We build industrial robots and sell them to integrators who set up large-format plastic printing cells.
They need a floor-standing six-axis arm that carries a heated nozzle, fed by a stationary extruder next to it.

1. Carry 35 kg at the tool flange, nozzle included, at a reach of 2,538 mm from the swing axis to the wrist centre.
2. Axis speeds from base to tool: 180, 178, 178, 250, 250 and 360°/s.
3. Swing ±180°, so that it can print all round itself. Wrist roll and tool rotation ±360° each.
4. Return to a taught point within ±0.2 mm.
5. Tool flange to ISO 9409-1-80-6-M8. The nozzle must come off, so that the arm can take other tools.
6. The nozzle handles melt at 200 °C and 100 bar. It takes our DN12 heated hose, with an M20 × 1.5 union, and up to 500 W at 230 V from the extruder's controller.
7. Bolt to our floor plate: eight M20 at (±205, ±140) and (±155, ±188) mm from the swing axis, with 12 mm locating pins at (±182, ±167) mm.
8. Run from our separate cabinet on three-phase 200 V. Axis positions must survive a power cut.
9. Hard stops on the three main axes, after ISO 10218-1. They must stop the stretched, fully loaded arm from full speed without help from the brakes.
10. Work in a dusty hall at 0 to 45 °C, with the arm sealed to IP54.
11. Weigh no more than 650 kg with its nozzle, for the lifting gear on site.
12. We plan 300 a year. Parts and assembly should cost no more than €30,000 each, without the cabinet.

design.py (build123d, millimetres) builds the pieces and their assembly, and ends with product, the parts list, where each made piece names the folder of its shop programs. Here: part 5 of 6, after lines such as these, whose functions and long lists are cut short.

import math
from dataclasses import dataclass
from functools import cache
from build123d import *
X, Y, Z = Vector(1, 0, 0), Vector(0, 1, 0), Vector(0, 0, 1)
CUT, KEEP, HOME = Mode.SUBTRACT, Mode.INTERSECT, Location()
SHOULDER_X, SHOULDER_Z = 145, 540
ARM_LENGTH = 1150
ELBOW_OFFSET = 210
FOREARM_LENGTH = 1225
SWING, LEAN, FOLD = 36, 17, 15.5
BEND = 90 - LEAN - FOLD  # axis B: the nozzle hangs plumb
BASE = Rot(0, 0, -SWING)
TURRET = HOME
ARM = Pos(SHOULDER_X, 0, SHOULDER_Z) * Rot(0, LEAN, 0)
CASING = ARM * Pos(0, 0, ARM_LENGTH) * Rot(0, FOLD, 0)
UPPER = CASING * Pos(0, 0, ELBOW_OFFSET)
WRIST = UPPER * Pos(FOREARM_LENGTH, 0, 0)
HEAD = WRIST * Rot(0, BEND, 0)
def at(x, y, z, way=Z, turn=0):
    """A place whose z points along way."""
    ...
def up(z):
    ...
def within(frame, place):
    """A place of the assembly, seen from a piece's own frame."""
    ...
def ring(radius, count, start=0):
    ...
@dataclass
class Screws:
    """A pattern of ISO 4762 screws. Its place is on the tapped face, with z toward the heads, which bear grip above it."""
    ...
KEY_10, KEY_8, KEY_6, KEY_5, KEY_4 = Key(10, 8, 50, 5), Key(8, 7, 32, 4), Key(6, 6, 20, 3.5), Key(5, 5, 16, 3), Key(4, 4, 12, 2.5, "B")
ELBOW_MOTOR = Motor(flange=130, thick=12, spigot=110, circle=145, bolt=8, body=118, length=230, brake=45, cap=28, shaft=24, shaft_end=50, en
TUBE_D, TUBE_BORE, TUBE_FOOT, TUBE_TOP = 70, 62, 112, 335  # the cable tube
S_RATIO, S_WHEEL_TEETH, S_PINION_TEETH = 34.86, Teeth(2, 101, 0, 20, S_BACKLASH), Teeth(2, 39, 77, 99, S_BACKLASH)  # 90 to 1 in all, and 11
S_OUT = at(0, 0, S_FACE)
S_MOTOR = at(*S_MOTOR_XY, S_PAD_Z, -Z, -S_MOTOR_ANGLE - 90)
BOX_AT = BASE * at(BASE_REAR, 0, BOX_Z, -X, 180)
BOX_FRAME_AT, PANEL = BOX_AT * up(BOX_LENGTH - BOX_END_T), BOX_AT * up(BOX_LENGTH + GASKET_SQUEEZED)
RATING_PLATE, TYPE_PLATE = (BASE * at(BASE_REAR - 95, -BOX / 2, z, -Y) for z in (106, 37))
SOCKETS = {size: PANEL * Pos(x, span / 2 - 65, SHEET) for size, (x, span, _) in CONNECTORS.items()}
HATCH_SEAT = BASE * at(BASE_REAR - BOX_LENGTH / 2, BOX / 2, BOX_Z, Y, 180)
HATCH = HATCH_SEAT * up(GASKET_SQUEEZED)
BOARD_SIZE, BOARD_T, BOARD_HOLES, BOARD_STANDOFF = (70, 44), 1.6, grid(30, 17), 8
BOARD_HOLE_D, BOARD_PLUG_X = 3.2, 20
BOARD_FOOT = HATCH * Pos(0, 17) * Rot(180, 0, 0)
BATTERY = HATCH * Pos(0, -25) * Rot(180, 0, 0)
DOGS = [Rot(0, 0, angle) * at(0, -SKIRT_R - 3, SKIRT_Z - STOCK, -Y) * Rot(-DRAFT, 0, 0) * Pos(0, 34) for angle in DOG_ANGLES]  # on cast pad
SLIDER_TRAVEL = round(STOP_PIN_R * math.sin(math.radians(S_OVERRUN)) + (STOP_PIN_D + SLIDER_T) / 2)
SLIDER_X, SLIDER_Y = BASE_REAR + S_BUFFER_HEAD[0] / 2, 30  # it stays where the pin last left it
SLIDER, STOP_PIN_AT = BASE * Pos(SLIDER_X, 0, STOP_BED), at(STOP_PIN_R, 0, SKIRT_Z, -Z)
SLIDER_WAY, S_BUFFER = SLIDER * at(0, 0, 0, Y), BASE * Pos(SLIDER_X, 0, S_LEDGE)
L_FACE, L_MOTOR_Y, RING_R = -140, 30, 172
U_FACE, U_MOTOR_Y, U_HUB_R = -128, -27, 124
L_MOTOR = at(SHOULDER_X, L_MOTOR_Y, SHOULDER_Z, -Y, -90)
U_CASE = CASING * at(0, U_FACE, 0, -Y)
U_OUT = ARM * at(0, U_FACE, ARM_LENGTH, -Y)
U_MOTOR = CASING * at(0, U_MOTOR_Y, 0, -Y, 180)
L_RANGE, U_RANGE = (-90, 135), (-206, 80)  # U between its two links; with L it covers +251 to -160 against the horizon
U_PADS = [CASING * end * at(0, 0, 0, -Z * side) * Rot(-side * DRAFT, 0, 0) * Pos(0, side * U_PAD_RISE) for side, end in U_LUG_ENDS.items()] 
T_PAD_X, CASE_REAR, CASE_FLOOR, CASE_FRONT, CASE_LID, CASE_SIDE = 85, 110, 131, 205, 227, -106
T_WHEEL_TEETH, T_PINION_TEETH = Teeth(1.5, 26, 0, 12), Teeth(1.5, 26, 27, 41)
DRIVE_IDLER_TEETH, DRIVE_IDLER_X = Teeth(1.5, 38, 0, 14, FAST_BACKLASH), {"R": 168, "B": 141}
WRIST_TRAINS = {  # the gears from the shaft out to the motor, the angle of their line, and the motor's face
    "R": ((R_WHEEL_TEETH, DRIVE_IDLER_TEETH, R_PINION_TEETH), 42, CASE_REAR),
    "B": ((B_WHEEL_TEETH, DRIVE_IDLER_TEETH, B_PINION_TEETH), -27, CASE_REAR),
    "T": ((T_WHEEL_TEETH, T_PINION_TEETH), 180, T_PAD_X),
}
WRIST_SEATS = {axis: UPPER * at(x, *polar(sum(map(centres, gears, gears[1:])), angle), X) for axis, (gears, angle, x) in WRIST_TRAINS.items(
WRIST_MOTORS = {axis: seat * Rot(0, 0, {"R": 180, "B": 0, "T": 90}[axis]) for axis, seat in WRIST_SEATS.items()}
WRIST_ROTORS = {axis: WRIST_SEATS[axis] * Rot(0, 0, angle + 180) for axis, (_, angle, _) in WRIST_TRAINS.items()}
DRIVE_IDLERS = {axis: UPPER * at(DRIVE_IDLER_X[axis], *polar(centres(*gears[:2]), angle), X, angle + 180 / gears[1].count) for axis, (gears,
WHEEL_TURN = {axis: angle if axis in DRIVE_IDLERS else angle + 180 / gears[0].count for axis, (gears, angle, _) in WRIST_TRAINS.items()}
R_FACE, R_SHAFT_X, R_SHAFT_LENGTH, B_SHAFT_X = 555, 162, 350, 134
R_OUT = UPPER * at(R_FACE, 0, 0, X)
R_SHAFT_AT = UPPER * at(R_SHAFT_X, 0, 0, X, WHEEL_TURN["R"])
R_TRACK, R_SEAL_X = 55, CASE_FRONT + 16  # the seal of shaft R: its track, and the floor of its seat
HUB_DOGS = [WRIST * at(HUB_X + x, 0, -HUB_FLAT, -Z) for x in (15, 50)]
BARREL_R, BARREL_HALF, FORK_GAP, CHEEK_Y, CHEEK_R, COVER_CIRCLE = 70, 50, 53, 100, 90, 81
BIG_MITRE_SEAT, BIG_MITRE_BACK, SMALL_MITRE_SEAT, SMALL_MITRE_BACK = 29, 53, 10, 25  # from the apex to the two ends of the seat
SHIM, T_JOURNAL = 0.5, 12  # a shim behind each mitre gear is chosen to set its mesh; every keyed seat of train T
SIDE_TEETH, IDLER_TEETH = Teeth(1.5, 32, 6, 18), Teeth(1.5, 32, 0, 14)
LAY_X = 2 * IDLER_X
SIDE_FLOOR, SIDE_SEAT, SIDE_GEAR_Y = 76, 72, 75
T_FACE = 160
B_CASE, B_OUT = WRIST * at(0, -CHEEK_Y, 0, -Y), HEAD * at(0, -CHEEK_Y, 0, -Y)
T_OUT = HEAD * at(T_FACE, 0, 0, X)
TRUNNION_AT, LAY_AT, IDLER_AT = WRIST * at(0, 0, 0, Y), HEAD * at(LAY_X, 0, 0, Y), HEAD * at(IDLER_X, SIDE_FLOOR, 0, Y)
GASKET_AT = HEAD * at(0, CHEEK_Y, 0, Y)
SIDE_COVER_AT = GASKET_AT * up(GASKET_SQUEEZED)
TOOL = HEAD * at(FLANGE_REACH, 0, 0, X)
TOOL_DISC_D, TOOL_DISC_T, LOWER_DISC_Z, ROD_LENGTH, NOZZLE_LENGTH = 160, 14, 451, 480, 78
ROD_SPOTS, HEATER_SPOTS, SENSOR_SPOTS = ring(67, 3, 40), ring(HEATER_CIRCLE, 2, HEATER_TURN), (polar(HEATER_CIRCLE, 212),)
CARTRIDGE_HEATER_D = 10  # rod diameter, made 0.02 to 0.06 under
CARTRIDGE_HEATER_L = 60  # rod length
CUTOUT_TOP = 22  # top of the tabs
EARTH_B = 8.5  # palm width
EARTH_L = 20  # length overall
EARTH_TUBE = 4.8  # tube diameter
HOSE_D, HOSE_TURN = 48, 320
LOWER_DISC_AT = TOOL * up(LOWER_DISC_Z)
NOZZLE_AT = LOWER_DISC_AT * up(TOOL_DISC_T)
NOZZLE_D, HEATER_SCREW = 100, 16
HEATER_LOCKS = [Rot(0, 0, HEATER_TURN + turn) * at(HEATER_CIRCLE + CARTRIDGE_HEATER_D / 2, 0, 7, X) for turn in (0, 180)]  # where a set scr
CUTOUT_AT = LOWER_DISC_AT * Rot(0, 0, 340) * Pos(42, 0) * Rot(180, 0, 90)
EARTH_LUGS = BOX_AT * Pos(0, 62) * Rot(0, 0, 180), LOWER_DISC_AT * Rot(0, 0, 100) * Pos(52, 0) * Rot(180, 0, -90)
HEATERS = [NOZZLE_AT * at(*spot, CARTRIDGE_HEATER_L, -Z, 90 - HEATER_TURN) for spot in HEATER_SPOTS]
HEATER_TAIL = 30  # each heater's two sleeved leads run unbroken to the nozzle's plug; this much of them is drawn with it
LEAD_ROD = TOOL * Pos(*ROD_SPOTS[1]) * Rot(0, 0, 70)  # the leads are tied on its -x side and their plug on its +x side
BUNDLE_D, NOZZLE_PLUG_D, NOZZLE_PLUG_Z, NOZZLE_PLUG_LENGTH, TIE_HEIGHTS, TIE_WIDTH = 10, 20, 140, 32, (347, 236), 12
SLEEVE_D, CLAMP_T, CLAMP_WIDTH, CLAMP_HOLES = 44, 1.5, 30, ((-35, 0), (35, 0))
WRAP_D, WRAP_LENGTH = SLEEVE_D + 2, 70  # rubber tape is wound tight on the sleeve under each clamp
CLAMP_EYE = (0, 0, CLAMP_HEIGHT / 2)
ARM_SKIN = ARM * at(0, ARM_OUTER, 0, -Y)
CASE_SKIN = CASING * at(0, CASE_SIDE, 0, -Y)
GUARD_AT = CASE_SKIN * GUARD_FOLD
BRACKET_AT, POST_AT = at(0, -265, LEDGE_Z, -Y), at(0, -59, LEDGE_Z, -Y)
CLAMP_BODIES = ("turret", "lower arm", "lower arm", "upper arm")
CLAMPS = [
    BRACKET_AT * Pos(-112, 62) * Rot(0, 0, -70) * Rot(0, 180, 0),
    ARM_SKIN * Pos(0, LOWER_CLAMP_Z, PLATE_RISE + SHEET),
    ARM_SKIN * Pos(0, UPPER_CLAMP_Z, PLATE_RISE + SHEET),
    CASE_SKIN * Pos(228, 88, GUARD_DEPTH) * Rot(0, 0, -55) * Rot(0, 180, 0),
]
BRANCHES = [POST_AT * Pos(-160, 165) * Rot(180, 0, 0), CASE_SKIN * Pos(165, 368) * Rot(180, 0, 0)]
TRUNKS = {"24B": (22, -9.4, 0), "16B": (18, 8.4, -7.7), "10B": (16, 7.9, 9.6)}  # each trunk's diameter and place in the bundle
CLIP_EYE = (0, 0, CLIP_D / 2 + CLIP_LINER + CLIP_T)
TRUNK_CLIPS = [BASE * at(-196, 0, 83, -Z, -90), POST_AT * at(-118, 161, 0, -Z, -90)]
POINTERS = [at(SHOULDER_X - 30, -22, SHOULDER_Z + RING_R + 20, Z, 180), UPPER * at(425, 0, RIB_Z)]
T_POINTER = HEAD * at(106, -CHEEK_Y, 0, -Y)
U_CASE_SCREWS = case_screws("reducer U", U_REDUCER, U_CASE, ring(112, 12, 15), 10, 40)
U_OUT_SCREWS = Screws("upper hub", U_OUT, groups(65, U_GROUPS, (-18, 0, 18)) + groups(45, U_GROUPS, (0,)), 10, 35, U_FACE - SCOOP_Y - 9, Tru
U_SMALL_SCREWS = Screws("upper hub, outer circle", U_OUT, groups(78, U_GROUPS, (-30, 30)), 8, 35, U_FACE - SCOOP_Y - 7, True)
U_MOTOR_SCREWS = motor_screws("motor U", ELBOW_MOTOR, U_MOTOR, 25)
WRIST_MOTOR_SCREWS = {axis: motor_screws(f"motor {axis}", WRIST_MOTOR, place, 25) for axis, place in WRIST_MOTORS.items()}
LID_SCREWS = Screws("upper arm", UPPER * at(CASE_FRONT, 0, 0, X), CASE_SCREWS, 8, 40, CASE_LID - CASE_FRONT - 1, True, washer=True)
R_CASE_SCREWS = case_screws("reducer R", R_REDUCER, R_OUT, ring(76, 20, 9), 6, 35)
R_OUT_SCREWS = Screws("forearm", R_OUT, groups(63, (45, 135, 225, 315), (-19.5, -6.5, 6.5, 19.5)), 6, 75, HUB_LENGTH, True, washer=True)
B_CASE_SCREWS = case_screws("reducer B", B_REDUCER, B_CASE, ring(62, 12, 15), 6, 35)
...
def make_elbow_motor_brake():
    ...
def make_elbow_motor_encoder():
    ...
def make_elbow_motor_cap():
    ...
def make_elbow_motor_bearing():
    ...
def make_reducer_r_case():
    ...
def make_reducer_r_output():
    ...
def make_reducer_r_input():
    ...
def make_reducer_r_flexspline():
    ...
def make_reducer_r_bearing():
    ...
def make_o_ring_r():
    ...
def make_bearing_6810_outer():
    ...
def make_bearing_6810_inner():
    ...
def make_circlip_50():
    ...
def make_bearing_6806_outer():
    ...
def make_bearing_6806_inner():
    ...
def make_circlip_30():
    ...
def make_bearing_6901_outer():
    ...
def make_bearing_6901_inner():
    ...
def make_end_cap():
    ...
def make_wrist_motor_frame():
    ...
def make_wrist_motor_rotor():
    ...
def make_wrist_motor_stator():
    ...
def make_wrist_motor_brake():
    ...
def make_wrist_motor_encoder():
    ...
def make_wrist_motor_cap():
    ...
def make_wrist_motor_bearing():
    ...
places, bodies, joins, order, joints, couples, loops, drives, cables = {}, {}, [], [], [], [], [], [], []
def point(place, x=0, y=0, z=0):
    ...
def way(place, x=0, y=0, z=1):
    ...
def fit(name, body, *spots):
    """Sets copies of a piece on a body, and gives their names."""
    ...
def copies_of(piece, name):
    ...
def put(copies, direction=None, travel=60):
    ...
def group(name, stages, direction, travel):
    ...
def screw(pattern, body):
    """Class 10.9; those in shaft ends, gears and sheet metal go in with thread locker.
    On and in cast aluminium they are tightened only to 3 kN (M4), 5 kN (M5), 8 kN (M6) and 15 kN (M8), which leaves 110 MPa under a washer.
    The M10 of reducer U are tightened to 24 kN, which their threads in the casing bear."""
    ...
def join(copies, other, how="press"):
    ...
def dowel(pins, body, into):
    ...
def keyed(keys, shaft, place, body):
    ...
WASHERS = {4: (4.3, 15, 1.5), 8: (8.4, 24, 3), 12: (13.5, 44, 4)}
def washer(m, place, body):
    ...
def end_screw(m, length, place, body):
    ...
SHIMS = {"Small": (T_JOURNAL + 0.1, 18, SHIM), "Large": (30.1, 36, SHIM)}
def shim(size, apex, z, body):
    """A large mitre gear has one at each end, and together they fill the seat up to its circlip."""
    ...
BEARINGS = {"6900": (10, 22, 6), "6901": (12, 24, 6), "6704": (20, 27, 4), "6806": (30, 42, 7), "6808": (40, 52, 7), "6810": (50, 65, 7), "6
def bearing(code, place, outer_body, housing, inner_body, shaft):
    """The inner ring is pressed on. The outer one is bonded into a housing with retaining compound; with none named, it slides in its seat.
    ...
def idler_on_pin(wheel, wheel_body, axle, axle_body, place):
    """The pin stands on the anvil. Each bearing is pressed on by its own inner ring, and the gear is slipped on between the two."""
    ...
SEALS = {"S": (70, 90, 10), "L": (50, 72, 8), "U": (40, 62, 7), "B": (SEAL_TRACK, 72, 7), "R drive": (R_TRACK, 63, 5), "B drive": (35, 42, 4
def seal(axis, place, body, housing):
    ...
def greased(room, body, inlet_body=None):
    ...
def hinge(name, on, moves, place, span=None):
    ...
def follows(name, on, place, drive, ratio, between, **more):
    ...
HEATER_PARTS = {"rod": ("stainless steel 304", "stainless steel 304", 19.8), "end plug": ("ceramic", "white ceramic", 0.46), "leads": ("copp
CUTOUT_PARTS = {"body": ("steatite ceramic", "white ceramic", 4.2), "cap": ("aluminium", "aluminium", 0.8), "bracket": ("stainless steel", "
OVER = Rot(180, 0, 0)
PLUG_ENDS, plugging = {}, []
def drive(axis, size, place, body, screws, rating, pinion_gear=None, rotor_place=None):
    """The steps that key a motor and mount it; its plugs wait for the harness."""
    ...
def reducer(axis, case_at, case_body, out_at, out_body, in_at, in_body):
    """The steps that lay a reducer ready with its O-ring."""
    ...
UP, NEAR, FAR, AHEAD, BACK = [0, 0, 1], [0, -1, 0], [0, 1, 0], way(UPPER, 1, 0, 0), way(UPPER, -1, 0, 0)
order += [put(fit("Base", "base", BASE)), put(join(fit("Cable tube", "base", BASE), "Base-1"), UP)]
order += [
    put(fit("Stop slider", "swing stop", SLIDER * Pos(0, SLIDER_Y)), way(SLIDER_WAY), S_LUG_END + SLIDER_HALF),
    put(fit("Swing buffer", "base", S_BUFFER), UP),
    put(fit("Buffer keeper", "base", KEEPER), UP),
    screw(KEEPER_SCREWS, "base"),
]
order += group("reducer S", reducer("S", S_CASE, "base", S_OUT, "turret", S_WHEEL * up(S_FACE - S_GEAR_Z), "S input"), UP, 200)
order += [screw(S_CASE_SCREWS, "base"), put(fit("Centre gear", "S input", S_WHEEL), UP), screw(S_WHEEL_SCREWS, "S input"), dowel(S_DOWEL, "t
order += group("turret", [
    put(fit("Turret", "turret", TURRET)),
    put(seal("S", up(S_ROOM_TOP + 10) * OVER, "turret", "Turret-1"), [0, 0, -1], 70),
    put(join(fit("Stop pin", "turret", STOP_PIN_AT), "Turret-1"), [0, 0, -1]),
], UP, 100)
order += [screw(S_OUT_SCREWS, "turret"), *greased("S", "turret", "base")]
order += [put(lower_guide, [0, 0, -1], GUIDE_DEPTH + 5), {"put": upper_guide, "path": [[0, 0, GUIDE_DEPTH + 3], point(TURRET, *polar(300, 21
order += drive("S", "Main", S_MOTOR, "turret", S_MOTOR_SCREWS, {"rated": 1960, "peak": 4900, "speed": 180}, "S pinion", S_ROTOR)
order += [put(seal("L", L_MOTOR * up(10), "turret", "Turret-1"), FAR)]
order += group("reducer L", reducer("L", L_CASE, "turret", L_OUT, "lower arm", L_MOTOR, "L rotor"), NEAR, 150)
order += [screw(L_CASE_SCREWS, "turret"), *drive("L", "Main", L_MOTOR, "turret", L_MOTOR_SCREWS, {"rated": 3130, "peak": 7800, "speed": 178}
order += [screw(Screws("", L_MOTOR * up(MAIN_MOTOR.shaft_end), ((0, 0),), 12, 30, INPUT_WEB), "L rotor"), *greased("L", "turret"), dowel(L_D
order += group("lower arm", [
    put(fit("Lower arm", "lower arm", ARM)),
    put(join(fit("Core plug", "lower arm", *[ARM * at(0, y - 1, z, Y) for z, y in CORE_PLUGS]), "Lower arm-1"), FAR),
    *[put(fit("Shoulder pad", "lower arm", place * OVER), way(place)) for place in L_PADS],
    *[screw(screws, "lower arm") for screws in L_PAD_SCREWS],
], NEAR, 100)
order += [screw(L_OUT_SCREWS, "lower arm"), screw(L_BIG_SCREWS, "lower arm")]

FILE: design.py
# Axis U
order += group("elbow", [
    put(fit("Casing", "upper arm", CASING)),
    *[put(fit("Elbow buffer", "upper arm", place * OVER), way(place)) for place in U_PADS],
    *[screw(screws, "upper arm") for screws in U_PAD_SCREWS],
    put(seal("U", U_MOTOR * up(9), "upper arm", "Casing-1"), FAR),
    *group("reducer U", reducer("U", U_CASE, "upper arm", U_OUT, "lower arm", U_MOTOR, "U rotor"), NEAR, 100),
    screw(U_CASE_SCREWS, "upper arm"),
    *drive("U", "Elbow", U_MOTOR, "upper arm", U_MOTOR_SCREWS, {"rated": 1080, "peak": 2700, "speed": 178}),
    screw(Screws("", U_MOTOR * up(ELBOW_MOTOR.shaft_end), ((0, 0),), 8, 25, INPUT_WEB), "U rotor"),
    *greased("U", "upper arm"),
    dowel(U_DOWEL, "lower arm", "Reducer U output-1"),
], FAR, 80)
order += [screw(U_OUT_SCREWS, "lower arm"), screw(U_SMALL_SCREWS, "lower arm")]

# Upper arm and forearm with the three shafts
T_REAR, T_FRONT = UPPER * at(B_SHAFT_X, 0, 0, X, WHEEL_TURN["T"]), B_FRONT
MITRE_IN = WRIST * at(0, 0, 0, -X, 180)
T_STEADY, B_STEADY, T_TAIL_AT = T_REAR * up(T_STEADY_Z), B_REAR * up(B_STEADY_X - B_SHAFT_X), T_REAR * up(-T_OVERHANG)
for axis, place in DRIVE_IDLERS.items():
    wheel, stud = fit("Drive idler", f"{axis} idler", place), join(fit("Idler stud", "upper arm", place), "Casing-1")
    order += [*group(f"idler {axis}", idler_on_pin(wheel, f"{axis} idler", stud, "upper arm", place), AHEAD, 100), *end_screw(4, 8, place * up(DRIVE_IDLER_TEETH.z1), "upper arm")]
order += group("upper arm", [
    put(fit("Upper arm", "upper arm", UPPER)),
    put(seal("R drive", UPPER * at(R_SEAL_X, 0, 0, -X), "upper arm", "Upper arm-1"), BACK),
    *group("shaft R", [
        put(fit("R shaft", "R shaft", R_SHAFT_AT)),
        put(seal("B drive", R_SHAFT_AT * up(B_SEAL_DEPTH) * OVER, "R shaft", "R shaft-1"), BACK),
        put(join(fit("Needle cup HK3512", "R shaft", R_SHAFT_AT * up(1)), "R shaft-1"), BACK),
        keyed(R_SHAFT_KEYS[1:], "R shaft-1", R_SHAFT_AT, "R shaft"),
    ], AHEAD, 340),
    put(bearing("6810", R_SHAFT_AT * up(CASE_FRONT - R_SHAFT_X), "upper arm", "Upper arm-1", "R shaft", "R shaft-1"), BACK),
    keyed(R_SHAFT_KEYS[:1], "R shaft-1", R_SHAFT_AT, "R shaft"),
    put(fit("R wheel", "R shaft", R_SHAFT_AT * up(5)), BACK),
    put(join(fit("Circlip 50", "R shaft", R_SHAFT_AT * up(3)), "R shaft-1", "snap"), BACK, 10),
    *group("reducer R", reducer("R", R_OUT, "upper arm", R_OUT, "forearm", R_SHAFT_AT * up(R_FACE - R_SHAFT_X), "R shaft"), AHEAD, 40),
    screw(R_CASE_SCREWS, "upper arm"),
    *greased("R", "upper arm"),
    *group("shafts B and T", [
        put(fit("B shaft tube", "B shaft", B_REAR * up(B_SOCKET))),
        put(join(fit("B shaft collar", "B shaft", B_STEADY), "B shaft tube-1", "weld"), BACK, 400),
        put(join(fit("B shaft end", "B shaft", B_REAR), "B shaft tube-1", "weld"), BACK),
        put(join(fit("B shaft flange", "B shaft", B_FRONT), "B shaft tube-1", "weld"), AHEAD),
        put(bearing("6808", B_STEADY, "forearm", None, "B shaft", "B shaft collar-1"), BACK, 440),
        put(join(fit("Needle ring HK3512", "B shaft", B_REAR * up(B_RACE_Z)), "B shaft end-1"), BACK),
        put(seal("T drive", B_REAR * up(T_SEAL_DEPTH) * OVER, "B shaft", "B shaft end-1"), BACK),
        put(join(fit("Needle cup HK1512", "B shaft", B_REAR), "B shaft end-1"), BACK),
        *group("shaft T", [
            put(fit("T shaft middle", "T shaft", T_STEADY)),
            put(join(fit("T shaft tube", "T shaft", T_TAIL_AT * up(T_SOCKET)), "T shaft middle-1", "weld"), BACK),
            put(join(fit("T shaft tube", "T shaft", T_STEADY * up(T_MIDDLE_HALF)), "T shaft middle-1", "weld"), AHEAD),
            put(join(fit("T shaft tail", "T shaft", T_TAIL_AT), "T shaft tube-1", "weld"), BACK),
            put(join(fit("T shaft end", "T shaft", T_FRONT * up(-T_OVERHANG)), "T shaft tube-2", "weld"), AHEAD),
            put(bearing("6704", T_STEADY * up(-2), "B shaft", "Steady sleeve-1", "T shaft", "T shaft middle-1"), BACK, 570),
            *group("steady", [
                put(fit("Steady sleeve", "B shaft", T_STEADY)),
                *[put(fit("Steady O-ring", "B shaft", T_STEADY * up(z)), way(T_STEADY, z=z), 10) for z in STEADY_RINGS],
            ], BACK, 570),
            put(join(fit("Needle ring HK1512", "T shaft", T_TAIL_AT * up(T_RACE_Z)), "T shaft tail-1"), BACK),
        ], AHEAD, 1050),
        put(fit("B shaft nose", "B shaft", B_FRONT), AHEAD, 90),
        screw(B_NOSE_SCREWS, "B shaft"),
        put(bearing("6901", T_FRONT, "B shaft", "B shaft nose-1", "T shaft", "T shaft end-1"), AHEAD),
    ], AHEAD, 460),
    *group("forearm", [put(fit("Forearm", "forearm", WRIST)), dowel(R_DOWEL, "forearm", "Forearm-1")], AHEAD, 680),
    *[{"put": [copy], "path": [[80 * c for c in AHEAD], [80 * c for c in way(R_OUT, *spot, 0)]]} for copy, spot in zip(screw(R_OUT_SCREWS, "forearm")["put"], R_OUT_SCREWS.spots)],
    put(bearing("6806", B_FRONT * up(28), "forearm", "Forearm-1", "B shaft", "B shaft nose-1"), AHEAD, 140),
    put(shim("Large", MITRE_IN, BIG_MITRE_BACK - SHIM, "B shaft"), AHEAD, 130),
    keyed(B_STUB_KEYS, "B shaft end-1", B_REAR, "B shaft"),
    keyed(B_NOSE_KEYS, "B shaft nose-1", B_FRONT, "B shaft"),
    put(fit("B wheel", "B wheel", B_REAR * up(4)), BACK),
    {"put": fit("Large mitre gear", "B shaft", MITRE_IN), "path": [[45 * c for c in AHEAD], [0, -110, 0]]},
    put(shim("Large", MITRE_IN, BIG_MITRE_SEAT, "B shaft"), AHEAD, 110),
    put(join(fit("Circlip 30", "B shaft", B_REAR * up(2.5)), "B shaft end-1", "snap"), BACK, 25),
    put(join(fit("Circlip 30", "B shaft", B_FRONT * up(2.5)), "B shaft nose-1", "snap"), AHEAD, 110),
    put(shim("Small", MITRE_IN, SMALL_MITRE_BACK - SHIM, "T shaft"), AHEAD, 110),
    keyed(T_STUB_KEYS, "T shaft tail-1", T_TAIL_AT, "T shaft"),
    keyed(T_STUB_KEYS, "T shaft end-1", T_FRONT * up(-T_OVERHANG), "T shaft"),
    put(fit("T wheel", "T wheel", T_REAR * up(-15)), BACK),
    *end_screw(4, 8, T_REAR * up(-15) * OVER, "T shaft"),
    put(fit("Small mitre gear", "T shaft", MITRE_IN), AHEAD, 110),
    *end_screw(4, 8, MITRE_IN * up(SMALL_MITRE_SEAT) * OVER, "T shaft"),
    put(join(fit("End cap", "forearm", WRIST * at(BARREL_R - 6, 0, 0, X)), "Forearm-1"), AHEAD),
    *greased("B", "forearm"),
], AHEAD, 120)
order.insert(-2, dowel(LID_DOWELS, "upper arm", "Casing-1"))
order += [screw(LID_SCREWS, "upper arm"), *greased("gears", "upper arm")]
for axis, rating in (("R", {"rated": 178, "peak": 520, "speed": 250}), ("B", {"rated": 153, "peak": 395, "speed": 250, "with": "R"}), ("T", {"rated": 99, "peak": 280, "speed": 360, "with": "R"})):
    order += drive(axis, "Wrist", WRIST_MOTORS[axis], "upper arm", WRIST_MOTOR_SCREWS[axis], rating, f"{axis} pinion", WRIST_ROTORS[axis])


def cartridge(housing, body, shaft_body, place, shaft_at):
    """A shaft with its mitre gear, on two bearings in a sleeve. Only its screws hold it, so it comes out again for another shim."""
    sleeve, shaft = fit(housing, body, place), fit("Cross shaft", shaft_body, shaft_at)
    return group(housing.lower(), [
        put(sleeve),
        put(bearing("6901", place * up(SMALL_MITRE_BACK), body, sleeve[0], shaft_body, shaft[0]), NEAR),
        put(shaft, FAR, 80),
        put(bearing("6901", place * up(SIDE_GEAR_Y - 6), body, None, shaft_body, shaft[0]), FAR),
        put(shim("Small", shaft_at, SMALL_MITRE_BACK - SHIM, shaft_body), NEAR),
        keyed(CROSS_KEYS, shaft[0], shaft_at, shaft_body),
        put(fit("Small mitre gear", shaft_body, shaft_at), NEAR),
        *end_screw(4, 8, shaft_at * up(SMALL_MITRE_SEAT) * OVER, shaft_body),
        *([put(bearing("6812", place * up(SIDE_SEAT - 10), "head", None, body, sleeve[0]), NEAR, 80)] if housing == "Trunnion" else []),
    ], FAR, 110)


# Wrist head: axes B and T
HALF_TOOTH = 180 / SMALL_MITRE_TEETH
CROSS_AT, LAY_SHAFT_AT = TRUNNION_AT * Rot(0, 0, HALF_TOOTH), LAY_AT * Rot(0, 0, HALF_TOOTH - BEND)
B_INPUT_AT, T_INPUT_AT = B_CASE * Rot(0, 0, 180 / BIG_MITRE_TEETH), T_OUT * Rot(0, 0, BEND)
order += group("head", [put(fit("Wrist head", "head", HEAD)), *greased("T", "head")], way(HEAD, 1, 0, 0), 200)
order += [put(seal("B", TRUNNION_AT * up(FORK_GAP + 1), "head", "Wrist head-1"), FAR)]
order += [*cartridge("Trunnion", "forearm", "cross shaft", TRUNNION_AT, CROSS_AT), screw(TRUNNION_SCREWS, "forearm")]
order += group("reducer B", [
    *reducer("B", B_CASE, "forearm", B_OUT, "head", B_INPUT_AT, "B input"),
    put(shim("Large", B_INPUT_AT * up(-CHEEK_Y), BIG_MITRE_BACK - SHIM, "B input"), FAR),
    keyed(B_INPUT_KEYS, "Reducer B input-1", B_INPUT_AT, "B input"),
    put(fit("Large mitre gear", "B input", B_INPUT_AT * up(-CHEEK_Y)), FAR),
    put(shim("Large", B_INPUT_AT * up(-CHEEK_Y), BIG_MITRE_SEAT, "B input"), FAR),
    put(join(fit("Circlip 30", "B input", B_INPUT_AT * up(BIG_MITRE_SEAT - CHEEK_Y - 1.5)), "Reducer B input-1", "snap"), FAR, 10),
], NEAR, 100)
order += [screw(B_CASE_SCREWS, "forearm"), dowel(COVER_DOWELS, "head", "Wrist head-1"), put(fit("Wrist cover", "head", B_OUT), NEAR), screw(B_OUT_SCREWS, "head"), screw(B_COVER_SCREWS, "head")]
order += [*cartridge("Bevel cartridge", "head", "lay shaft", LAY_AT, LAY_SHAFT_AT), screw(CARTRIDGE_SCREWS, "head")]
order += group("reducer T", [
    *reducer("T", T_OUT, "head", T_OUT, "flange", T_INPUT_AT, "T input"),
    put(shim("Small", T_INPUT_AT * up(LAY_X - T_FACE), SMALL_MITRE_BACK - SHIM, "T input"), UP),
    keyed(T_INPUT_KEYS, "Reducer T input-1", T_INPUT_AT, "T input"),
    put(fit("Small mitre gear", "T input", T_INPUT_AT * up(LAY_X - T_FACE)), UP),
    *end_screw(4, 8, T_INPUT_AT * up(T_INPUT_END - 0.5) * OVER, "T input"),
], way(T_OUT), 60)
order += [screw(T_CASE_SCREWS, "head")]
for body, gear_body, place in (("cross shaft", "side gear", CROSS_AT), ("lay shaft", "lay shaft", LAY_SHAFT_AT)):
    order += [put(fit("Side gear", gear_body, place * up(SIDE_GEAR_Y)), FAR), *end_screw(4, 8, place * up(SIDE_GEAR_Y + SIDE_TEETH.z1), body)]
wheel = fit("Idler gear", "idler", IDLER_AT * up(4) * Rot(0, 0, BEND - HALF_TOOTH + 180 / IDLER_TEETH.count))
order += group("idler", idler_on_pin(wheel, "idler", fit("Idler pin", "head", IDLER_AT), "head", IDLER_AT * up(4)), FAR, 40)
order += [washer(4, IDLER_AT * up(18), "head"), screw(IDLER_SCREW, "head")]
order += [put(fit("Cover gasket", "head", GASKET_AT), FAR), put(fit("Gear cover", "head", SIDE_COVER_AT), FAR), screw(SIDE_SCREWS, "head"), *greased("side gears", "head")]
order += [*group("tool flange", [put(fit("Tool flange", "flange", T_OUT)), dowel(TOOL_DOWEL, "flange", "Tool flange-1")], way(T_OUT), 60), screw(T_OUT_SCREWS, "flange")]


def mount(name, body, place, screws):
    return [put(fit(name, body, place), way(screws.place), 40), screw(screws, body)]


# Pointers, dogs and harness fittings
order += [dowel(POINTER_DOWELS, "upper arm", "Upper arm-1")]

order += mount("Zero pointer", "turret", POINTERS[0], POINTER_SCREWS[0]) + mount("Zero pointer", "upper arm", POINTERS[1], POINTER_SCREWS[1]) + mount("Flange pointer", "head", T_POINTER, T_POINTER_SCREWS)
order += [put(fit("Turret dog", "turret", *DOGS), UP, 70), *[screw(screws, "turret") for screws in DOG_SCREWS]]
order += [step for place, screws in zip(HUB_DOGS, HUB_DOG_SCREWS) for step in mount("Forearm dog", "forearm", place, screws)]
for name, body, place, screws, fitting in (
    ("Harness post", "turret", POST_AT, POST_SCREWS, ("Harness branch", BRANCHES[0], BRANCH_SCREWS[0])),
    ("Turret bracket", "turret", BRACKET_AT, BRACKET_SCREWS, ("Saddle clamp", CLAMPS[0], CLAMP_SCREWS[0])),
    ("Lower harness plate", "lower arm", ARM_SKIN, LOWER_PLATE_SCREWS, ("Saddle clamp", CLAMPS[1], CLAMP_SCREWS[1])),
    ("Upper harness plate", "lower arm", ARM_SKIN, UPPER_PLATE_SCREWS, ("Saddle clamp", CLAMPS[2], CLAMP_SCREWS[2])),
    ("Elbow guard", "upper arm", GUARD_AT, GUARD_SCREWS, ("Saddle clamp", CLAMPS[3], CLAMP_SCREWS[3])),
    ("Harness fence", "upper arm", CASE_SKIN, FENCE_SCREWS, ("Harness branch", BRANCHES[1], BRANCH_SCREWS[1])),
):
    order += [*group(name.lower(), [put(fit(name, body, place)), *mount(fitting[0], body, *fitting[1:])], way(screws.place), 25), screw(screws, body)]
for body, place, screws in zip(("base", "turret"), TRUNK_CLIPS, TRUNK_CLIP_SCREWS):
    order += [put(fit("Trunk clip", body, place) + fit("Trunk clip liner", body, place), way(place), 10), screw(screws, body)]
order += plugging

# Connector box
order += mount("Earth lug", "base", EARTH_LUGS[0], EARTH_SCREWS[0])
order += [dowel(BOX_DOWELS, "base", "Base-1")]
order += group("connector box", [
    put(fit("Connector box", "base", BOX_AT)),
    put(join(fit("Box flange", "base", BOX_AT), "Connector box-1", "weld"), way(BOX_AT, z=-1)),
    put(join(fit("Box frame", "base", BOX_FRAME_AT), "Connector box-1", "weld"), way(BOX_AT)),
    *mount("Rating plate", "base", RATING_PLATE, RATING_SCREWS),
    *mount("Type plate", "base", TYPE_PLATE, TYPE_SCREWS),
], way(BOX_AT), 40)
order += [screw(BOX_SCREWS, "base"), put(fit("Plate gasket", "base", PANEL_SCREWS.place), way(PANEL))]
order += group("connector plate", [
    put(fit("Connector plate", "base", PANEL)),
    *[step for size, place in SOCKETS.items() for step in (put(fit(f"Base socket {size}", "base", place) + fit(f"Base plug {size}", "base", place), way(place)), screw(SOCKET_SCREWS[size], "base"))],
], way(PANEL), 60)
order += [screw(PANEL_SCREWS, "base"), put(fit("Hatch gasket", "base", HATCH_SEAT), way(HATCH))]
order += group("battery hatch", [
    put(fit("Battery hatch", "base", HATCH)),
    put(fit("Standoff", "base", *STANDOFF_THREADS.places()), way(BOARD_FOOT)),
    *mount("Battery board", "base", BOARD_SCREWS.place, BOARD_SCREWS),
    *mount("Battery", "base", BATTERY, BATTERY_SCREWS),
], way(HATCH), 60)
order += [screw(HATCH_SCREWS, "base")]

# Nozzle frame
DOWN, HOSE_AT = way(TOOL), NOZZLE_AT * up(-TOOL_DISC_T - 4) * Rot(0, 0, HOSE_TURN)
order += [*mount("Upper disc", "flange", TOOL, TOOL_SCREWS), put(fit("Tool rod", "flange", *[TOOL * Pos(x, y, ROD_LENGTH + 1) for x, y in ROD_SPOTS]), DOWN, 20)]
order += [put(fit("Rod nut", "flange", *[TOOL * Pos(x, y, z) for x, y in ROD_SPOTS]), DOWN, ROD_LENGTH) for z in (TOOL_DISC_T, LOWER_DISC_Z - NUT_H)]
order += group("nozzle", [
    put(fit("Nozzle body", "flange", NOZZLE_AT)),
    put(fit("Nozzle tip", "flange", NOZZLE_AT * up(NOZZLE_LENGTH)), DOWN),
    *[put([copy for part in HEATER_PARTS for copy in fit(f"Cartridge heater {part}", "flange", place)], UP, 80) for place in HEATERS],
    *[put(fit("Set screw", "flange", NOZZLE_AT * lock * up(HEATER_SCREW)), way(NOZZLE_AT * lock), 20) for lock in HEATER_LOCKS],
    put(fit("Thermocouple", "flange", NOZZLE_AT * Pos(*SENSOR_SPOTS[0])), UP),
    *mount("Lower disc", "flange", LOWER_DISC_AT, NOZZLE_SCREWS),
], DOWN, 40)
order += [put(fit("Rod nut", "flange", *[NOZZLE_AT * Pos(*spot) for spot in ROD_SPOTS]), DOWN, 30), put(fit("Hose fitting", "flange", HOSE_AT) + join(fit("Melt hose", "flange", HOSE_AT), "Hose fitting-1", "crimp"), UP, MELT_GRIP + 4)]
order += [put([copy for part in CUTOUT_PARTS for copy in fit(f"Cutout {part}", "flange", CUTOUT_AT)], UP, 20), {**screw(CUTOUT_SCREWS, "flange"), "travel": 40}, *mount("Earth lug", "flange", EARTH_LUGS[1], EARTH_SCREWS[1])]
NOZZLE_PLUG = LEAD_ROD * Pos(6 + NOZZLE_PLUG_D / 2, 0, NOZZLE_PLUG_Z)
order += [
    put(fit("Nozzle plug", "flange", NOZZLE_PLUG) + fit("Nozzle socket", "flange", NOZZLE_PLUG), way(LEAD_ROD, 1, 0, 0)),
    {"put": join(join(fit("Plug tie", "flange", LEAD_ROD * up(NOZZLE_PLUG_Z + TIE_WIDTH)), "Tool rod-2", "tie"), "Nozzle plug-1", "tie"), "in_place": "tied"},
    {"put": join(fit("Lead tie", "flange", *[LEAD_ROD * at(0, 0, z, Z, 180) for z in TIE_HEIGHTS]), "Tool rod-2", "tie"), "in_place": "tied"},
]

# Axes and gear trains
hinge("S", "base", "turret", HOME, [-180 - SWING, 180 - SWING])
hinge("L", "turret", "lower arm", ARM * at(0, L_FACE, 0, Y), [end - LEAN for end in L_RANGE])
hinge("U", "lower arm", "upper arm", CASING * at(0, U_FACE, 0, Y), [end - FOLD for end in U_RANGE])
hinge("R", "upper arm", "forearm", R_OUT, [-360, 360])
hinge("B", "forearm", "head", TRUNNION_AT, [-125 - BEND, 125 - BEND])
hinge("T", "head", "flange", T_OUT, [-360, 360])
for joint in joints[3:]:
    joint["after"] = {other["name"]: 0 for other in joints if other is not joint}
joints.append({"name": "swing stop", "type": "slide", "on": "base", "moves": "swing stop", "at": point(SLIDER), "axis": way(SLIDER_WAY), "range": [side * SLIDER_TRAVEL - SLIDER_Y for side in (-1, 1)]})
stops = [{"joint": "swing stop", "at": end, "between": ["Stop slider-1", "Swing buffer-1"]} for end in joints[-1]["range"]]
followers = [{"joint": "swing stop", "between": ["Stop slider-1", "Stop pin-1"], "pushed": True}]
for name, on, place, axis, ratio in (("S input", "turret", S_OUT, "S", S_RATIO), ("L rotor", "turret", L_MOTOR, "L", -141), ("U rotor", "upper arm", U_MOTOR, "U", 141), ("R shaft", "upper arm", R_SHAFT_AT, "R", -50), ("B input", "forearm", B_CASE, "B", 80), ("T input", "head", T_OUT, "T", -50)):
    follows(name, on, place, axis, ratio, [f"Reducer {axis} input-1", f"Reducer {axis} {'output' if axis in 'SLU' else 'flexspline'}-1"], unit=True)
follows("S rotor", "turret", S_MOTOR * OVER, "S input", -S_WHEEL_TEETH.count / S_PINION_TEETH.count, ["S pinion-1", "Centre gear-1"])
follows("B shaft", "forearm", B_REAR, "B input", 1, ["Large mitre gear-1", "Large mitre gear-2"])
follows("lay shaft", "head", LAY_AT, "T input", -1, ["Small mitre gear-3", "Small mitre gear-4"])
follows("idler", "head", IDLER_AT, "lay shaft", -1, ["Idler gear-1", "Side gear-2"])
follows("side gear", "head", TRUNNION_AT * up(SIDE_GEAR_Y), "idler", -1, ["Side gear-1", "Idler gear-1"])

# The wrist is a differential: three shafts pass a joint along its axis, with a gear on either side of it.
hinge("cross shaft", "forearm", "cross shaft", TRUNNION_AT)
hinge("B wheel", "upper arm", "B wheel", B_REAR)
hinge("T wheel", "upper arm", "T wheel", T_REAR)
for shaft, wheel, place, (_, d, z) in (("cross shaft", "side gear", CROSS_AT, CROSS_KEYS[1]), ("B shaft", "B wheel", B_REAR, B_STUB_KEYS[0]), ("T shaft", "T wheel", T_TAIL_AT, T_STUB_KEYS[0])):
    loops.append({"between": [shaft, wheel], "at": point(place, d / 2, 0, z), "axis": way(place)})
follows("T shaft", "forearm", T_REAR, "cross shaft", 1, ["Small mitre gear-1", "Small mitre gear-2"])
for k, (axis, place) in enumerate(DRIVE_IDLERS.items()):
    (wheel, idler, small), copy = WRIST_TRAINS[axis][0], f"Drive idler-{k + 1}"
    follows(f"{axis} idler", "upper arm", place, "R shaft" if axis == "R" else "B wheel", -wheel.count / idler.count, [copy, f"{axis} wheel-1"])
    follows(f"{axis} rotor", "upper arm", WRIST_SEATS[axis], f"{axis} idler", -idler.count / small.count, [f"{axis} pinion-1", copy])
follows("T rotor", "upper arm", WRIST_SEATS["T"], "T wheel", -T_WHEEL_TEETH.count / T_PINION_TEETH.count, ["T pinion-1", "T wheel-1"])

# Supplies, all from the controller's cabinet through three base connectors, whose sizes keep them from being swapped:
#   3 x 200 V from two inverters: S and L 30 A (75 A peak), on 6 mm2 cores, 100 A contacts and 75 A motor plugs, with earth; connector 24B
#   3 x 200 V from four inverters: U 12 A (30 A peak) on 40 A contacts, R, B and T 5 A each (14 A) on 16 A contacts, all on 30 A motor plugs; connector 16B
#   24 V 5 A from the brake board, one switched pair for each motor's brake, in its power lead; connector 16B
#   5 V 1.2 A and six serial lines from the servo board, one to each encoder; connector 10B
#   3.3 V from the 3.6 V battery, through the battery board's Schottky diode and the signal trunk, keeps the encoders' turn counts. Nothing else feeds this line,
#   so the encoders warn when it falls to 3 V; a sense line also gives the servo board the cell's own voltage; connector 10B
# The cabinet's stop buttons open two contactors ahead of the inverters and drop the brakes' 24 V.
# The three trunks rise through axis S to branch 1, which feeds S and L; the sleeve goes on to branch 2, which feeds U, R, B and T.
# The nozzle's two heaters (230 V, 1.7 A together) have the cut-out in their live wire. Every joint lies in the cut-out's hood or in the nozzle's plug.
# From there the hose's lead takes heaters, earth and thermocouple to the extruder's controller, which holds 200 C and has their fuse.
# Base and nozzle each have an earth screw.


def via(body, frame, spot, heading=None):
    return [body, point(frame, *spot), *([way(frame, *heading)] if heading else [])]


def cable(d, finish, *through):
    cables.append({"d": d, "finish": finish, "through": list(through)})


def into(body, plug_end):
    return via(body, plug_end, (0, 0, 0), (0, 0, -1))


def clamped(k):
    return [via(CLAMP_BODIES[k], CLAMPS[k] * Pos(0, end * WRAP_LENGTH / 2), CLAMP_EYE, FAR) for end in (-1, 1)]


# The trunks are torsion cable. Between their two clips they lie in a loop in the base and rise through the cable tube: 1.05 m for 180 degrees each way.
TRUNK_WAY = (
    ("base", TRUNK_CLIPS[0], CLIP_EYE, FAR),
    ("base", BASE, (-133, -20, 59), (1, -0.75, -0.05)),
    ("base", BASE, (-64, -108, 52), (1, -0.9, -0.25)),
    ("base", BASE, (94, -114, 42), (1, 0.8, -0.4)),
    ("base", BASE, (122, -61, 28), (0.05, 1, -0.2)),
    ("base", BASE, (96, -3, 25), (-1, 0.8, 0.15)),
    ("base", BASE, (36, 14, 50), (-1, -0.15, 0.75)),
    ("base", BASE, (0, 0, 125), UP),
    ("turret", TURRET, (0, 0, TUBE_TOP), UP),
    ("turret", TURRET, (-30, 1, 432), (-0.8, -0.2, 1)),
    ("turret", TRUNK_CLIPS[1], CLIP_EYE, NEAR),
)
BUNDLE, across = [], -Z
for body, frame, spot, heading in TRUNK_WAY:
    ahead = Vector(way(frame, *heading))
    across -= ahead * across.dot(ahead)
    BUNDLE.append((body, Plane(point(frame, *spot), across, ahead).location))
for size, (d, x, y) in TRUNKS.items():
    cable(d, "#c9c2b2 fabric", via("base", SOCKETS[size], (0, 0, -18), (0, 0, -1)), *[via(body, place, (x, y, 0), UP) for body, place in BUNDLE], via(*BUNDLE[-1], (x, y, 12), UP))
cable(46, "#c9c2b2 fabric", via(*BUNDLE[-3], (0, 0, 0), UP), via(*BUNDLE[-2], (0, 0, 0), UP), via(*BUNDLE[-1], (0, 0, -10), UP))  # their cloth boot on the turret
LUG_MOUTH, EARTH_WIRE = (EARTH_L - EARTH_B / 2, 0, EARTH_TUBE / 2), "#b8c832 rubber"
cable(4, EARTH_WIRE, via("base", EARTH_LUGS[0], LUG_MOUTH, (1, 0, 0)), via("base", BOX_AT, (-42, 55, 35), (0, -0.3, 1)), via("base", SOCKETS["24B"], (-6, 45, -18), UP))
cable(4, "red plastic", via("base", BATTERY, (20, 0, 30), UP), via("base", BATTERY, (20, -21, 50), NEAR), via("base", BOARD_SCREWS.place, (BOARD_PLUG_X, 0, BOARD_T), (0, 0, -1)))
cable(5, "grey plastic", via("base", BOARD_SCREWS.place, (-BOARD_PLUG_X, 0, BOARD_T), UP), via("base", PANEL, (-10, 22, -75), (-1, 0, 0)), via("base", SOCKETS["10B"], (0, 20, -18), UP))

SLEEVE_TIES = ((-234, -45, 468), (-1, -0.85, -0.45)), ((-268, -140, 415), (0, -0.85, -0.53))
for tie in [Plane(spot, z_dir=ahead).location * up(z) for spot, ahead in SLEEVE_TIES for z in (-7, 7)]:  # lacing holds the sleeve shut
    cable(3, "white plastic", *[via("turret", tie * Rot(0, 0, 60 * k), (SLEEVE_D / 2, 0, 0), FAR) for k in range(7)])
cable(
    SLEEVE_D, "#c9c2b2 fabric",
    via("turret", TURRET, (-190, -29, 477), (-1, 0, 0)),
    *[via("turret", TURRET, *tied) for tied in SLEEVE_TIES],
    via("turret", TURRET, (-185, -238, 356), (1, -0.15, 0)),
    *clamped(0),
    via("turret", TURRET, (32, -262, 422), (1, -0.25, 0.45)),
    via("lower arm", ARM, (6, -300, 16), (0.3, 0, 1)),
    *clamped(1),
    via("lower arm", ARM, (-32, -256, 470), UP),
    *clamped(2),
    via("lower arm", ARM, (-62, -268, 982), (0, 0.3, 1)),
    via("lower arm", ARM, (10, -192, 1110), (1, 0, 0.5)),  # the slack for the stretched elbow lies in the hub's scoop
    *clamped(3),
    via("upper arm", CASING, (310, -236, 196), (0.25, 0.6, 0.8)),
    via("upper arm", CASING, (312, -125, 285), (-0.2, 0.8, 0.55)),
    via("upper arm", CASING, (268, -74, 345), (-0.75, 0.1, 0.6)),
    via("upper arm", CASING, (195, -76, 368), (-1, 0, 0)),
)
for k in range(len(CLAMPS)):
    cable(WRAP_D, "black rubber", *clamped(k))

cable(16, "black rubber", via("turret", TURRET, (-175, -25, 502), UP), via("turret", TURRET, (-174, -38, 620), UP), via("turret", TURRET, (-169, 14, 676), FAR), into("turret", PLUG_ENDS["S"][0]))
cable(6, "black rubber", via("turret", TURRET, (-150, -40, 502), UP), via("turret", TURRET, (-110, -35, 640), (1, 0, 0.5)), via("turret", TURRET, (-40, -10, 650), (1, 0.5, 0)), into("turret", PLUG_ENDS["S"][1]))
for d, end, x, z, last in ((16, PLUG_ENDS["L"][0], -178, 462, (85, 324, 432)), (6, PLUG_ENDS["L"][1], -165, 492, (-20, 290, 530))):
    cable(d, "black rubber", via("turret", TURRET, (x, 1, z), FAR), via("turret", TURRET, (x - 14, 140, z), FAR), via("turret", TURRET, (-100, 262, z), (1, 0.5, 0)), via("turret", TURRET, last, (1, 0, 0)), into("turret", end))

ELBOW_LEADS = (  # axis, power or encoder, and the way on from the casing's far side
    ("U", 0, (((-20, 235, 100), (-0.5, 0, -1)), ((-72, 225, 25), (-0.2, -0.6, -1)))),
    ("B", 0, (((-45, 215, 225), (-1, 0, -0.6)), ((-78, 195, 188), (0, -0.7, -0.7)))),
    ("R", 0, (((-75, 185, 300), (-1, -0.6, 0)), ((-118, 75, 294), NEAR))),
    ("T", 0, (((-85, 170, 280), (-1, -0.7, 0)), ((-128, 20, 280), NEAR))),
    ("U", 1, (((10, 205, 140), (-0.3, -0.2, -1)),)),
    ("B", 1, (((-60, 215, 110), (-0.3, -0.2, -1)), ((-66, 125, 52), NEAR))),
    ("R", 1, (((-30, 190, 385), (-0.6, -0.5, 0.6)), ((-58, 120, 412), NEAR))),
    ("T", 1, (((-85, 170, 235), (-0.4, -1, -0.3)),)),
)
for k, (axis, kind, route) in enumerate(ELBOW_LEADS):
    x, z = 146 + 12 * (k % 4), 378 + 10 * kind
    cable(6 if kind else 9, "black rubber", via("upper arm", CASING, (x, -46, z), FAR), via("upper arm", CASING, (x, 110, z + 1), FAR), via("upper arm", CASING, (x - 60, x + 60, z - 25), (-1, 0.2, -0.6)),
          *[via("upper arm", CASING, *step) for step in route], into("upper arm", PLUG_ENDS[axis][kind]))

HEATER_ENDS = [place * Pos(side * 0.2 * CARTRIDGE_HEATER_D, 0, CARTRIDGE_HEATER_L + HEATER_TAIL) for place in HEATERS for side in (-1, 1)]
SENSOR_END, TAB_ENDS = NOZZLE_AT * Pos(*SENSOR_SPOTS[0], -TOOL_DISC_T - 4) * OVER, [CUTOUT_AT * Pos(side * 5.8, 0, CUTOUT_TOP) for side in (-1, 1)]
NOZZLE_LEADS = [(2.5, "white fabric", via("flange", end, (0, 0, 0), UP)) for end in (*HEATER_ENDS, *TAB_ENDS)]
NOZZLE_LEADS += [(2.5, "#f07830 rubber", via("flange", SENSOR_END, (0, 0, 0), UP)), (4, EARTH_WIRE, via("flange", EARTH_LUGS[1], LUG_MOUTH, (1, 0, 0.3)))]  # glass fibre and silicone bear the heat
for n, ((d, finish, start), (u, v)) in enumerate(zip(NOZZLE_LEADS, (*ring(3.4, 7), (0, 0)))):
    x, y, _ = within(TOOL, Pos(*start[1])).position
    out, r = -76 - 6 * (n % 2), 46 + 3 * n
    round_hose = [via("flange", TOOL, (x, y, 415), (0, 0, -1)), via("flange", TOOL, (0, -30 - 2 * n, 392), (-1, 0, -0.2))] if x > 25 else []
    round_rod = [via("flange", TOOL, (-46 + u, 10 + v, 392), (-0.6, -0.6, -1))] if y > 20 else []
    tied = [via("flange", LEAD_ROD, (u - 6 - BUNDLE_D / 2, v, z), (0, 0, -1)) for z in (TIE_HEIGHTS[0] + TIE_WIDTH / 2, TIE_HEIGHTS[1] - TIE_WIDTH / 2)]
    coil = [via("flange", TOOL, (out - 0.8 * k, 0.85 * r * math.cos(a) - 24, 146 - r * math.sin(a)), (0, -math.sin(a), -math.cos(a))) for k in range(8) for a in [k * math.pi / 2]]  # the spare length, coiled on the frame
    cable(d, finish, start, *round_hose, *round_rod, *tied, *coil, via("flange", TOOL, (-76 + u, 30, 208 + v), (0.6, 1, -0.3)), via("flange", NOZZLE_PLUG, (u, v, NOZZLE_PLUG_LENGTH), (0, 0, -1)))

cable(7, "grey rubber", via("flange", NOZZLE_PLUG, (0, 0, -NOZZLE_PLUG_LENGTH), (0, 0, -1)), via("flange", TOOL, (-32, 42, 80), (1, 0, 0)), via("flange", TOOL, (-6, 46, 110), UP),
      via("flange", TOOL, (-4, 50, 270), UP), via("flange", TOOL, (0, HOSE_D / 2 + 2, 310), (0, -1, 0.5)))


def tool_over(swing, reach, height):
    """Axis values that hold the nozzle plumb, with the wrist so far from axis S and over the floor."""
    fore, x, z = math.hypot(FOREARM_LENGTH, ELBOW_OFFSET), reach - SHOULDER_X, height - SHOULDER_Z
    span, rise = math.hypot(x, z), math.atan2(z, x)
    lean = 90 - math.degrees(rise + math.acos((ARM_LENGTH**2 + span**2 - fore**2) / (2 * ARM_LENGTH * span)))
    droop = math.degrees(math.acos((fore**2 + span**2 - ARM_LENGTH**2) / (2 * fore * span)) - rise + math.atan2(ELBOW_OFFSET, FOREARM_LENGTH))
    return {"S": swing, "L": round(lean - LEAN, 1), "U": round(droop - lean - FOLD, 1), "R": 0, "B": round(90 - droop - BEND, 1), "T": swing}


PRINT_REACH, _, PRINT_HEIGHT = point(WRIST)
SHOW = [
    *[{"move": tool_over(swing, reach, PRINT_HEIGHT), "seconds": 0.8} for swing, reach in ((0, 2150), (-35, 2150), (-35, 1450), (-10, 1450))],
    {"move": {**tool_over(50, 1800, 1750), "R": 90, "B": -72, "T": 180}, "seconds": 1.6},
    {"move": tool_over(0, PRINT_REACH, PRINT_HEIGHT), "seconds": 1.6},
]

if __name__ == "__main__":
    assembly = Compound(children=[
        *copies_of(make_base(), "Base"),  # Base
        *copies_of(make_cable_tube(), "Cable tube"),  # Cable tube
        *copies_of(make_cable_guide(), "Cable guide"),  # Cable guide
        *copies_of(make_swing_buffer(), "Swing buffer"),  # Swing buffer
        *copies_of(make_stop_slider(), "Stop slider"),  # Stop slider
        *copies_of(make_buffer_keeper(), "Buffer keeper"),  # Buffer keeper
        *copies_of(make_reducer_s_case(), "Reducer S case"),  # Reducer S case
        *copies_of(make_reducer_s_output(), "Reducer S output"),  # Reducer S output
        *copies_of(make_reducer_s_input(), "Reducer S input"),  # Reducer S input
        *copies_of(make_reducer_s_disc(), "Reducer S disc"),  # Reducer S disc
        *copies_of(make_reducer_s_bearing(), "Reducer S bearing"),  # Reducer S bearing
        *copies_of(make_o_ring_s(), "O-ring S"),  # O-ring S
        *copies_of(cap_screw(12, 55), "Painted screw M12x55"),  # Painted screw M12x55
        *copies_of(make_centre_gear(), "Centre gear"),  # Centre gear
        *copies_of(cap_screw(6, 20), "Screw M6x20"),  # Screw M6x20
        *copies_of(diamond_pin(10, 20), "Diamond pin 10x20"),  # Diamond pin 10x20
        *copies_of(make_turret(), "Turret"),  # Turret
        *copies_of(make_shaft_seal_s(), "Shaft seal S"),  # Shaft seal S
        *copies_of(make_stop_pin(), "Stop pin"),  # Stop pin
        *copies_of(cap_screw(12, 70), "Painted screw M12x70"),  # Painted screw M12x70
        *copies_of(make_grease_nipple_nipple(), "Grease nipple"),  # Grease nipple
        *copies_of(make_drain_plug(), "Drain plug"),  # Drain plug
        *copies_of(make_main_motor_frame(), "Main motor frame"),  # Main motor frame
        *copies_of(make_main_motor_rotor(), "Main motor rotor"),  # Main motor rotor
        *copies_of(make_main_motor_stator(), "Main motor stator"),  # Main motor stator
        *copies_of(make_main_motor_brake(), "Main motor brake"),  # Main motor brake
        *copies_of(make_main_motor_encoder(), "Main motor encoder"),  # Main motor encoder
        *copies_of(make_main_motor_cap(), "Main motor cap"),  # Main motor cap
        *copies_of(cap_screw(*TIE_SCREW), "Main motor screw"),  # Main motor screw
        *copies_of(make_main_motor_bearing(), "Main motor bearing"),  # Main motor bearing
        *copies_of(parallel_key(KEY_10), "Key 10x8x50"),  # Key 10x8x50
        *copies_of(make_s_pinion(), "S pinion"),  # S pinion
        *copies_of(plain_washer(*WASHERS[12]), "End washer M12"),  # End washer M12
        *copies_of(cap_screw(12, 25), "Screw M12x25"),  # Screw M12x25
        *copies_of(make_main_power_plug(), "Main power plug"),  # Main power plug
        *copies_of(make_encoder_plug(), "Encoder plug"),  # Encoder plug
        *copies_of(cap_screw(12, 40), "Screw M12x40"),  # Screw M12x40
        *copies_of(make_shaft_seal_l(), "Shaft seal L"),  # Shaft seal L
        *copies_of(make_reducer_l_case(), "Reducer L case"),  # Reducer L case
        *copies_of(make_reducer_l_output(), "Reducer L output"),  # Reducer L output
        *copies_of(make_reducer_l_input(), "Reducer L input"),  # Reducer L input
        *copies_of(make_reducer_l_disc(), "Reducer L disc"),  # Reducer L disc
        *copies_of(make_reducer_l_bearing(), "Reducer L bearing"),  # Reducer L bearing
        *copies_of(make_o_ring_l(), "O-ring L"),  # O-ring L
        *copies_of(cap_screw(12, 50), "Painted screw M12x50"),  # Painted screw M12x50
        *copies_of(cap_screw(12, 35), "Screw M12x35"),  # Screw M12x35
        *copies_of(cap_screw(12, 30), "Screw M12x30"),  # Screw M12x30
        *copies_of(make_lower_arm(), "Lower arm"),  # Lower arm
        *copies_of(make_core_plug(), "Core plug"),  # Core plug
        *copies_of(make_shoulder_pad(), "Shoulder pad"),  # Shoulder pad
        *copies_of(cap_screw(8, 16), "Screw M8x16"),  # Screw M8x16
        *copies_of(cap_screw(10, 45), "Painted screw M10x45"),  # Painted screw M10x45
        *copies_of(cap_screw(16, 40), "Painted screw M16x40"),  # Painted screw M16x40
        *copies_of(make_casing(), "Casing"),  # Casing
        *copies_of(make_elbow_buffer(), "Elbow buffer"),  # Elbow buffer
        *copies_of(make_shaft_seal_u(), "Shaft seal U"),  # Shaft seal U
        *copies_of(make_reducer_u_case(), "Reducer U case"),  # Reducer U case
        *copies_of(make_reducer_u_output(), "Reducer U output"),  # Reducer U output
        *copies_of(make_reducer_u_input(), "Reducer U input"),  # Reducer U input
        *copies_of(make_reducer_u_disc(), "Reducer U disc"),  # Reducer U disc
        *copies_of(make_reducer_u_bearing(), "Reducer U bearing"),  # Reducer U bearing
        *copies_of(make_o_ring_u(), "O-ring U"),  # O-ring U
        *copies_of(cap_screw(10, 40), "Painted screw M10x40"),  # Painted screw M10x40
        *copies_of(make_elbow_motor_frame(), "Elbow motor frame"),  # Elbow motor frame
        *copies_of(make_elbow_motor_rotor(), "Elbow motor rotor"),  # Elbow motor rotor
        *copies_of(make_elbow_motor_stator(), "Elbow motor stator"),  # Elbow motor stator
        *copies_of(make_elbow_motor_brake(), "Elbow motor brake"),  # Elbow motor brake
        *copies_of(make_elbow_motor_encoder(), "Elbow motor encoder"),  # Elbow motor encoder
        *copies_of(make_elbow_motor_cap(), "Elbow motor cap"),  # Elbow motor cap
        *copies_of(cap_screw(*TIE_SCREW), "Elbow motor screw"),  # Elbow motor screw
        *copies_of(make_elbow_motor_bearing(), "Elbow motor bearing"),  # Elbow motor bearing
        *copies_of(parallel_key(KEY_8), "Key 8x7x32"),  # Key 8x7x32
        *copies_of(make_power_plug(), "Power plug"),  # Power plug
        *copies_of(cap_screw(8, 25), "Screw M8x25"),  # Screw M8x25
        *copies_of(cap_screw(10, 35), "Painted screw M10x35"),  # Painted screw M10x35
        *copies_of(cap_screw(8, 35), "Painted screw M8x35"),  # Painted screw M8x35
        *copies_of(make_upper_arm(), "Upper arm"),  # Upper arm
        *copies_of(make_drive_idler(), "Drive idler"),  # Drive idler
        *copies_of(make_idler_stud(), "Idler stud"),  # Idler stud
        *copies_of(shaft_seal(*SEALS["R drive"]), "Shaft seal R drive"),  # Shaft seal R drive
        *copies_of(shaft_seal(*SEALS["B drive"]), "Shaft seal B drive"),  # Shaft seal B drive
        *copies_of(shaft_seal(*SEALS["T drive"]), "Shaft seal T drive"),  # Shaft seal T drive
        *copies_of(make_reducer_r_case(), "Reducer R case"),  # Reducer R case
        *copies_of(make_reducer_r_output(), "Reducer R output"),  # Reducer R output
        *copies_of(make_reducer_r_input(), "Reducer R input"),  # Reducer R input
        *copies_of(make_reducer_r_flexspline(), "Reducer R flexspline"),  # Reducer R flexspline
        *copies_of(make_reducer_r_bearing(), "Reducer R bearing"),  # Reducer R bearing
        *copies_of(make_o_ring_r(), "O-ring R"),  # O-ring R
        *copies_of(cap_screw(6, 35), "Painted screw M6x35"),  # Painted screw M6x35
        *copies_of(cap_screw(6, 6), "Painted screw M6x6"),  # Painted screw M6x6
        *copies_of(make_r_shaft(), "R shaft"),  # R shaft
        *copies_of(make_bearing_6810_outer(), "Bearing 6810 outer"),  # Bearing 6810 outer
        *copies_of(make_bearing_6810_inner(), "Bearing 6810 inner"),  # Bearing 6810 inner
        *copies_of(parallel_key(KEY_6), "Key 6x6x20"),  # Key 6x6x20
        *copies_of(make_r_wheel(), "R wheel"),  # R wheel
        *copies_of(make_circlip_50(), "Circlip 50"),  # Circlip 50
        *copies_of(pin(8, 16), "Dowel 8x16"),  # Dowel 8x16
        *copies_of(diamond_pin(8, 16), "Diamond pin 8x16"),  # Diamond pin 8x16
        *copies_of(make_b_shaft_tube(), "B shaft tube"),  # B shaft tube
        *copies_of(make_b_shaft_end(), "B shaft end"),  # B shaft end
        *copies_of(make_b_shaft_flange(), "B shaft flange"),  # B shaft flange
        *copies_of(make_t_shaft_tube(), "T shaft tube"),  # T shaft tube
        *copies_of(make_t_shaft_end(), "T shaft end"),  # T shaft end
        *copies_of(make_t_shaft_middle(), "T shaft middle"),  # T shaft middle
        *copies_of(make_t_shaft_tail(), "T shaft tail"),  # T shaft tail
        *copies_of(make_b_shaft_collar(), "B shaft collar"),  # B shaft collar
        *copies_of(make_steady_sleeve(), "Steady sleeve"),  # Steady sleeve
        *copies_of(o_ring(*STEADY_RING), "Steady O-ring"),  # Steady O-ring
        *copies_of(bearing_ring(BEARINGS["6704"], outer=True), "Bearing 6704 outer"),  # Bearing 6704 outer
        *copies_of(bearing_ring(BEARINGS["6704"], outer=False), "Bearing 6704 inner"),  # Bearing 6704 inner
        *copies_of(bearing_ring(BEARINGS["6808"], outer=True), "Bearing 6808 outer"),  # Bearing 6808 outer
        *copies_of(bearing_ring(BEARINGS["6808"], outer=False), "Bearing 6808 inner"),  # Bearing 6808 inner
        *copies_of(needle_cup(NEEDLES["HK3512"]), "Needle cup HK3512"),  # Needle cup HK3512
        *copies_of(needle_race(RACES["HK3512"]), "Needle ring HK3512"),  # Needle ring HK3512
        *copies_of(needle_cup(NEEDLES["HK1512"]), "Needle cup HK1512"),  # Needle cup HK1512
        *copies_of(needle_race(RACES["HK1512"]), "Needle ring HK1512"),  # Needle ring HK1512
        *copies_of(make_b_shaft_nose(), "B shaft nose"),  # B shaft nose
        *copies_of(cap_screw(4, 12), "Screw M4x12"),  # Screw M4x12
        *copies_of(make_bearing_6901_outer(), "Bearing 6901 outer"),  # Bearing 6901 outer
        *copies_of(make_bearing_6901_inner(), "Bearing 6901 inner"),  # Bearing 6901 inner
        *copies_of(make_bearing_6806_outer(), "Bearing 6806 outer"),  # Bearing 6806 outer
        *copies_of(make_bearing_6806_inner(), "Bearing 6806 inner"),  # Bearing 6806 inner
        *copies_of(make_forearm(), "Forearm"),  # Forearm
        *copies_of(washer_screw(6, 75), "Washer screw M6x75"),  # Washer screw M6x75
        *copies_of(plain_washer(*SHIMS["Large"]), "Large mesh shim"),  # Large mesh shim
        *copies_of(parallel_key(KEY_5), "Key 5x5x16"),  # Key 5x5x16
        *copies_of(make_b_wheel(), "B wheel"),  # B wheel
        *copies_of(make_large_mitre_gear(), "Large mitre gear"),  # Large mitre gear
        *copies_of(make_circlip_30(), "Circlip 30"),  # Circlip 30
        *copies_of(plain_washer(*SHIMS["Small"]), "Small mesh shim"),  # Small mesh shim
        *copies_of(parallel_key(KEY_4), "Key 4x4x12"),  # Key 4x4x12
        *copies_of(make_t_wheel(), "T wheel"),  # T wheel
        *copies_of(plain_washer(*WASHERS[4]), "End washer M4"),  # End washer M4
        *copies_of(cap_screw(4, 8), "Screw M4x8"),  # Screw M4x8
        *copies_of(make_small_mitre_gear(), "Small mitre gear"),  # Small mitre gear
        *copies_of(make_end_cap(), "End cap"),  # End cap
        *copies_of(washer_screw(8, 40), "Washer screw M8x40"),  # Washer screw M8x40
        *copies_of(make_wrist_motor_frame(), "Wrist motor frame"),  # Wrist motor frame
        *copies_of(make_wrist_motor_rotor(), "Wrist motor rotor"),  # Wrist motor rotor
        *copies_of(make_wrist_motor_stator(), "Wrist motor stator"),  # Wrist motor stator
        *copies_of(make_wrist_motor_brake(), "Wrist motor brake"),  # Wrist motor brake
        *copies_of(make_wrist_motor_encoder(), "Wrist motor encoder"),  # Wrist motor encoder
        *copies_of(make_wrist_motor_cap(), "Wrist motor cap"),  # Wrist motor cap
        *copies_of(cap_screw(*TIE_SCREW), "Wrist motor screw"),  # Wrist motor screw
        *copies_of(make_wrist_motor_bearing(), "Wrist motor bearing"),  # Wrist motor bearing
        *copies_of(make_r_pinion(), "R pinion"),  # R pinion
        *copies_of(plain_washer(*WASHERS[8]), "End washer M8"),  # End washer M8
        *copies_of(make_b_pinion(), "B pinion"),  # B pinion
        *copies_of(make_t_pinion(), "T pinion"),  # T pinion
        *copies_of(make_wrist_head(), "Wrist head"),  # Wrist head
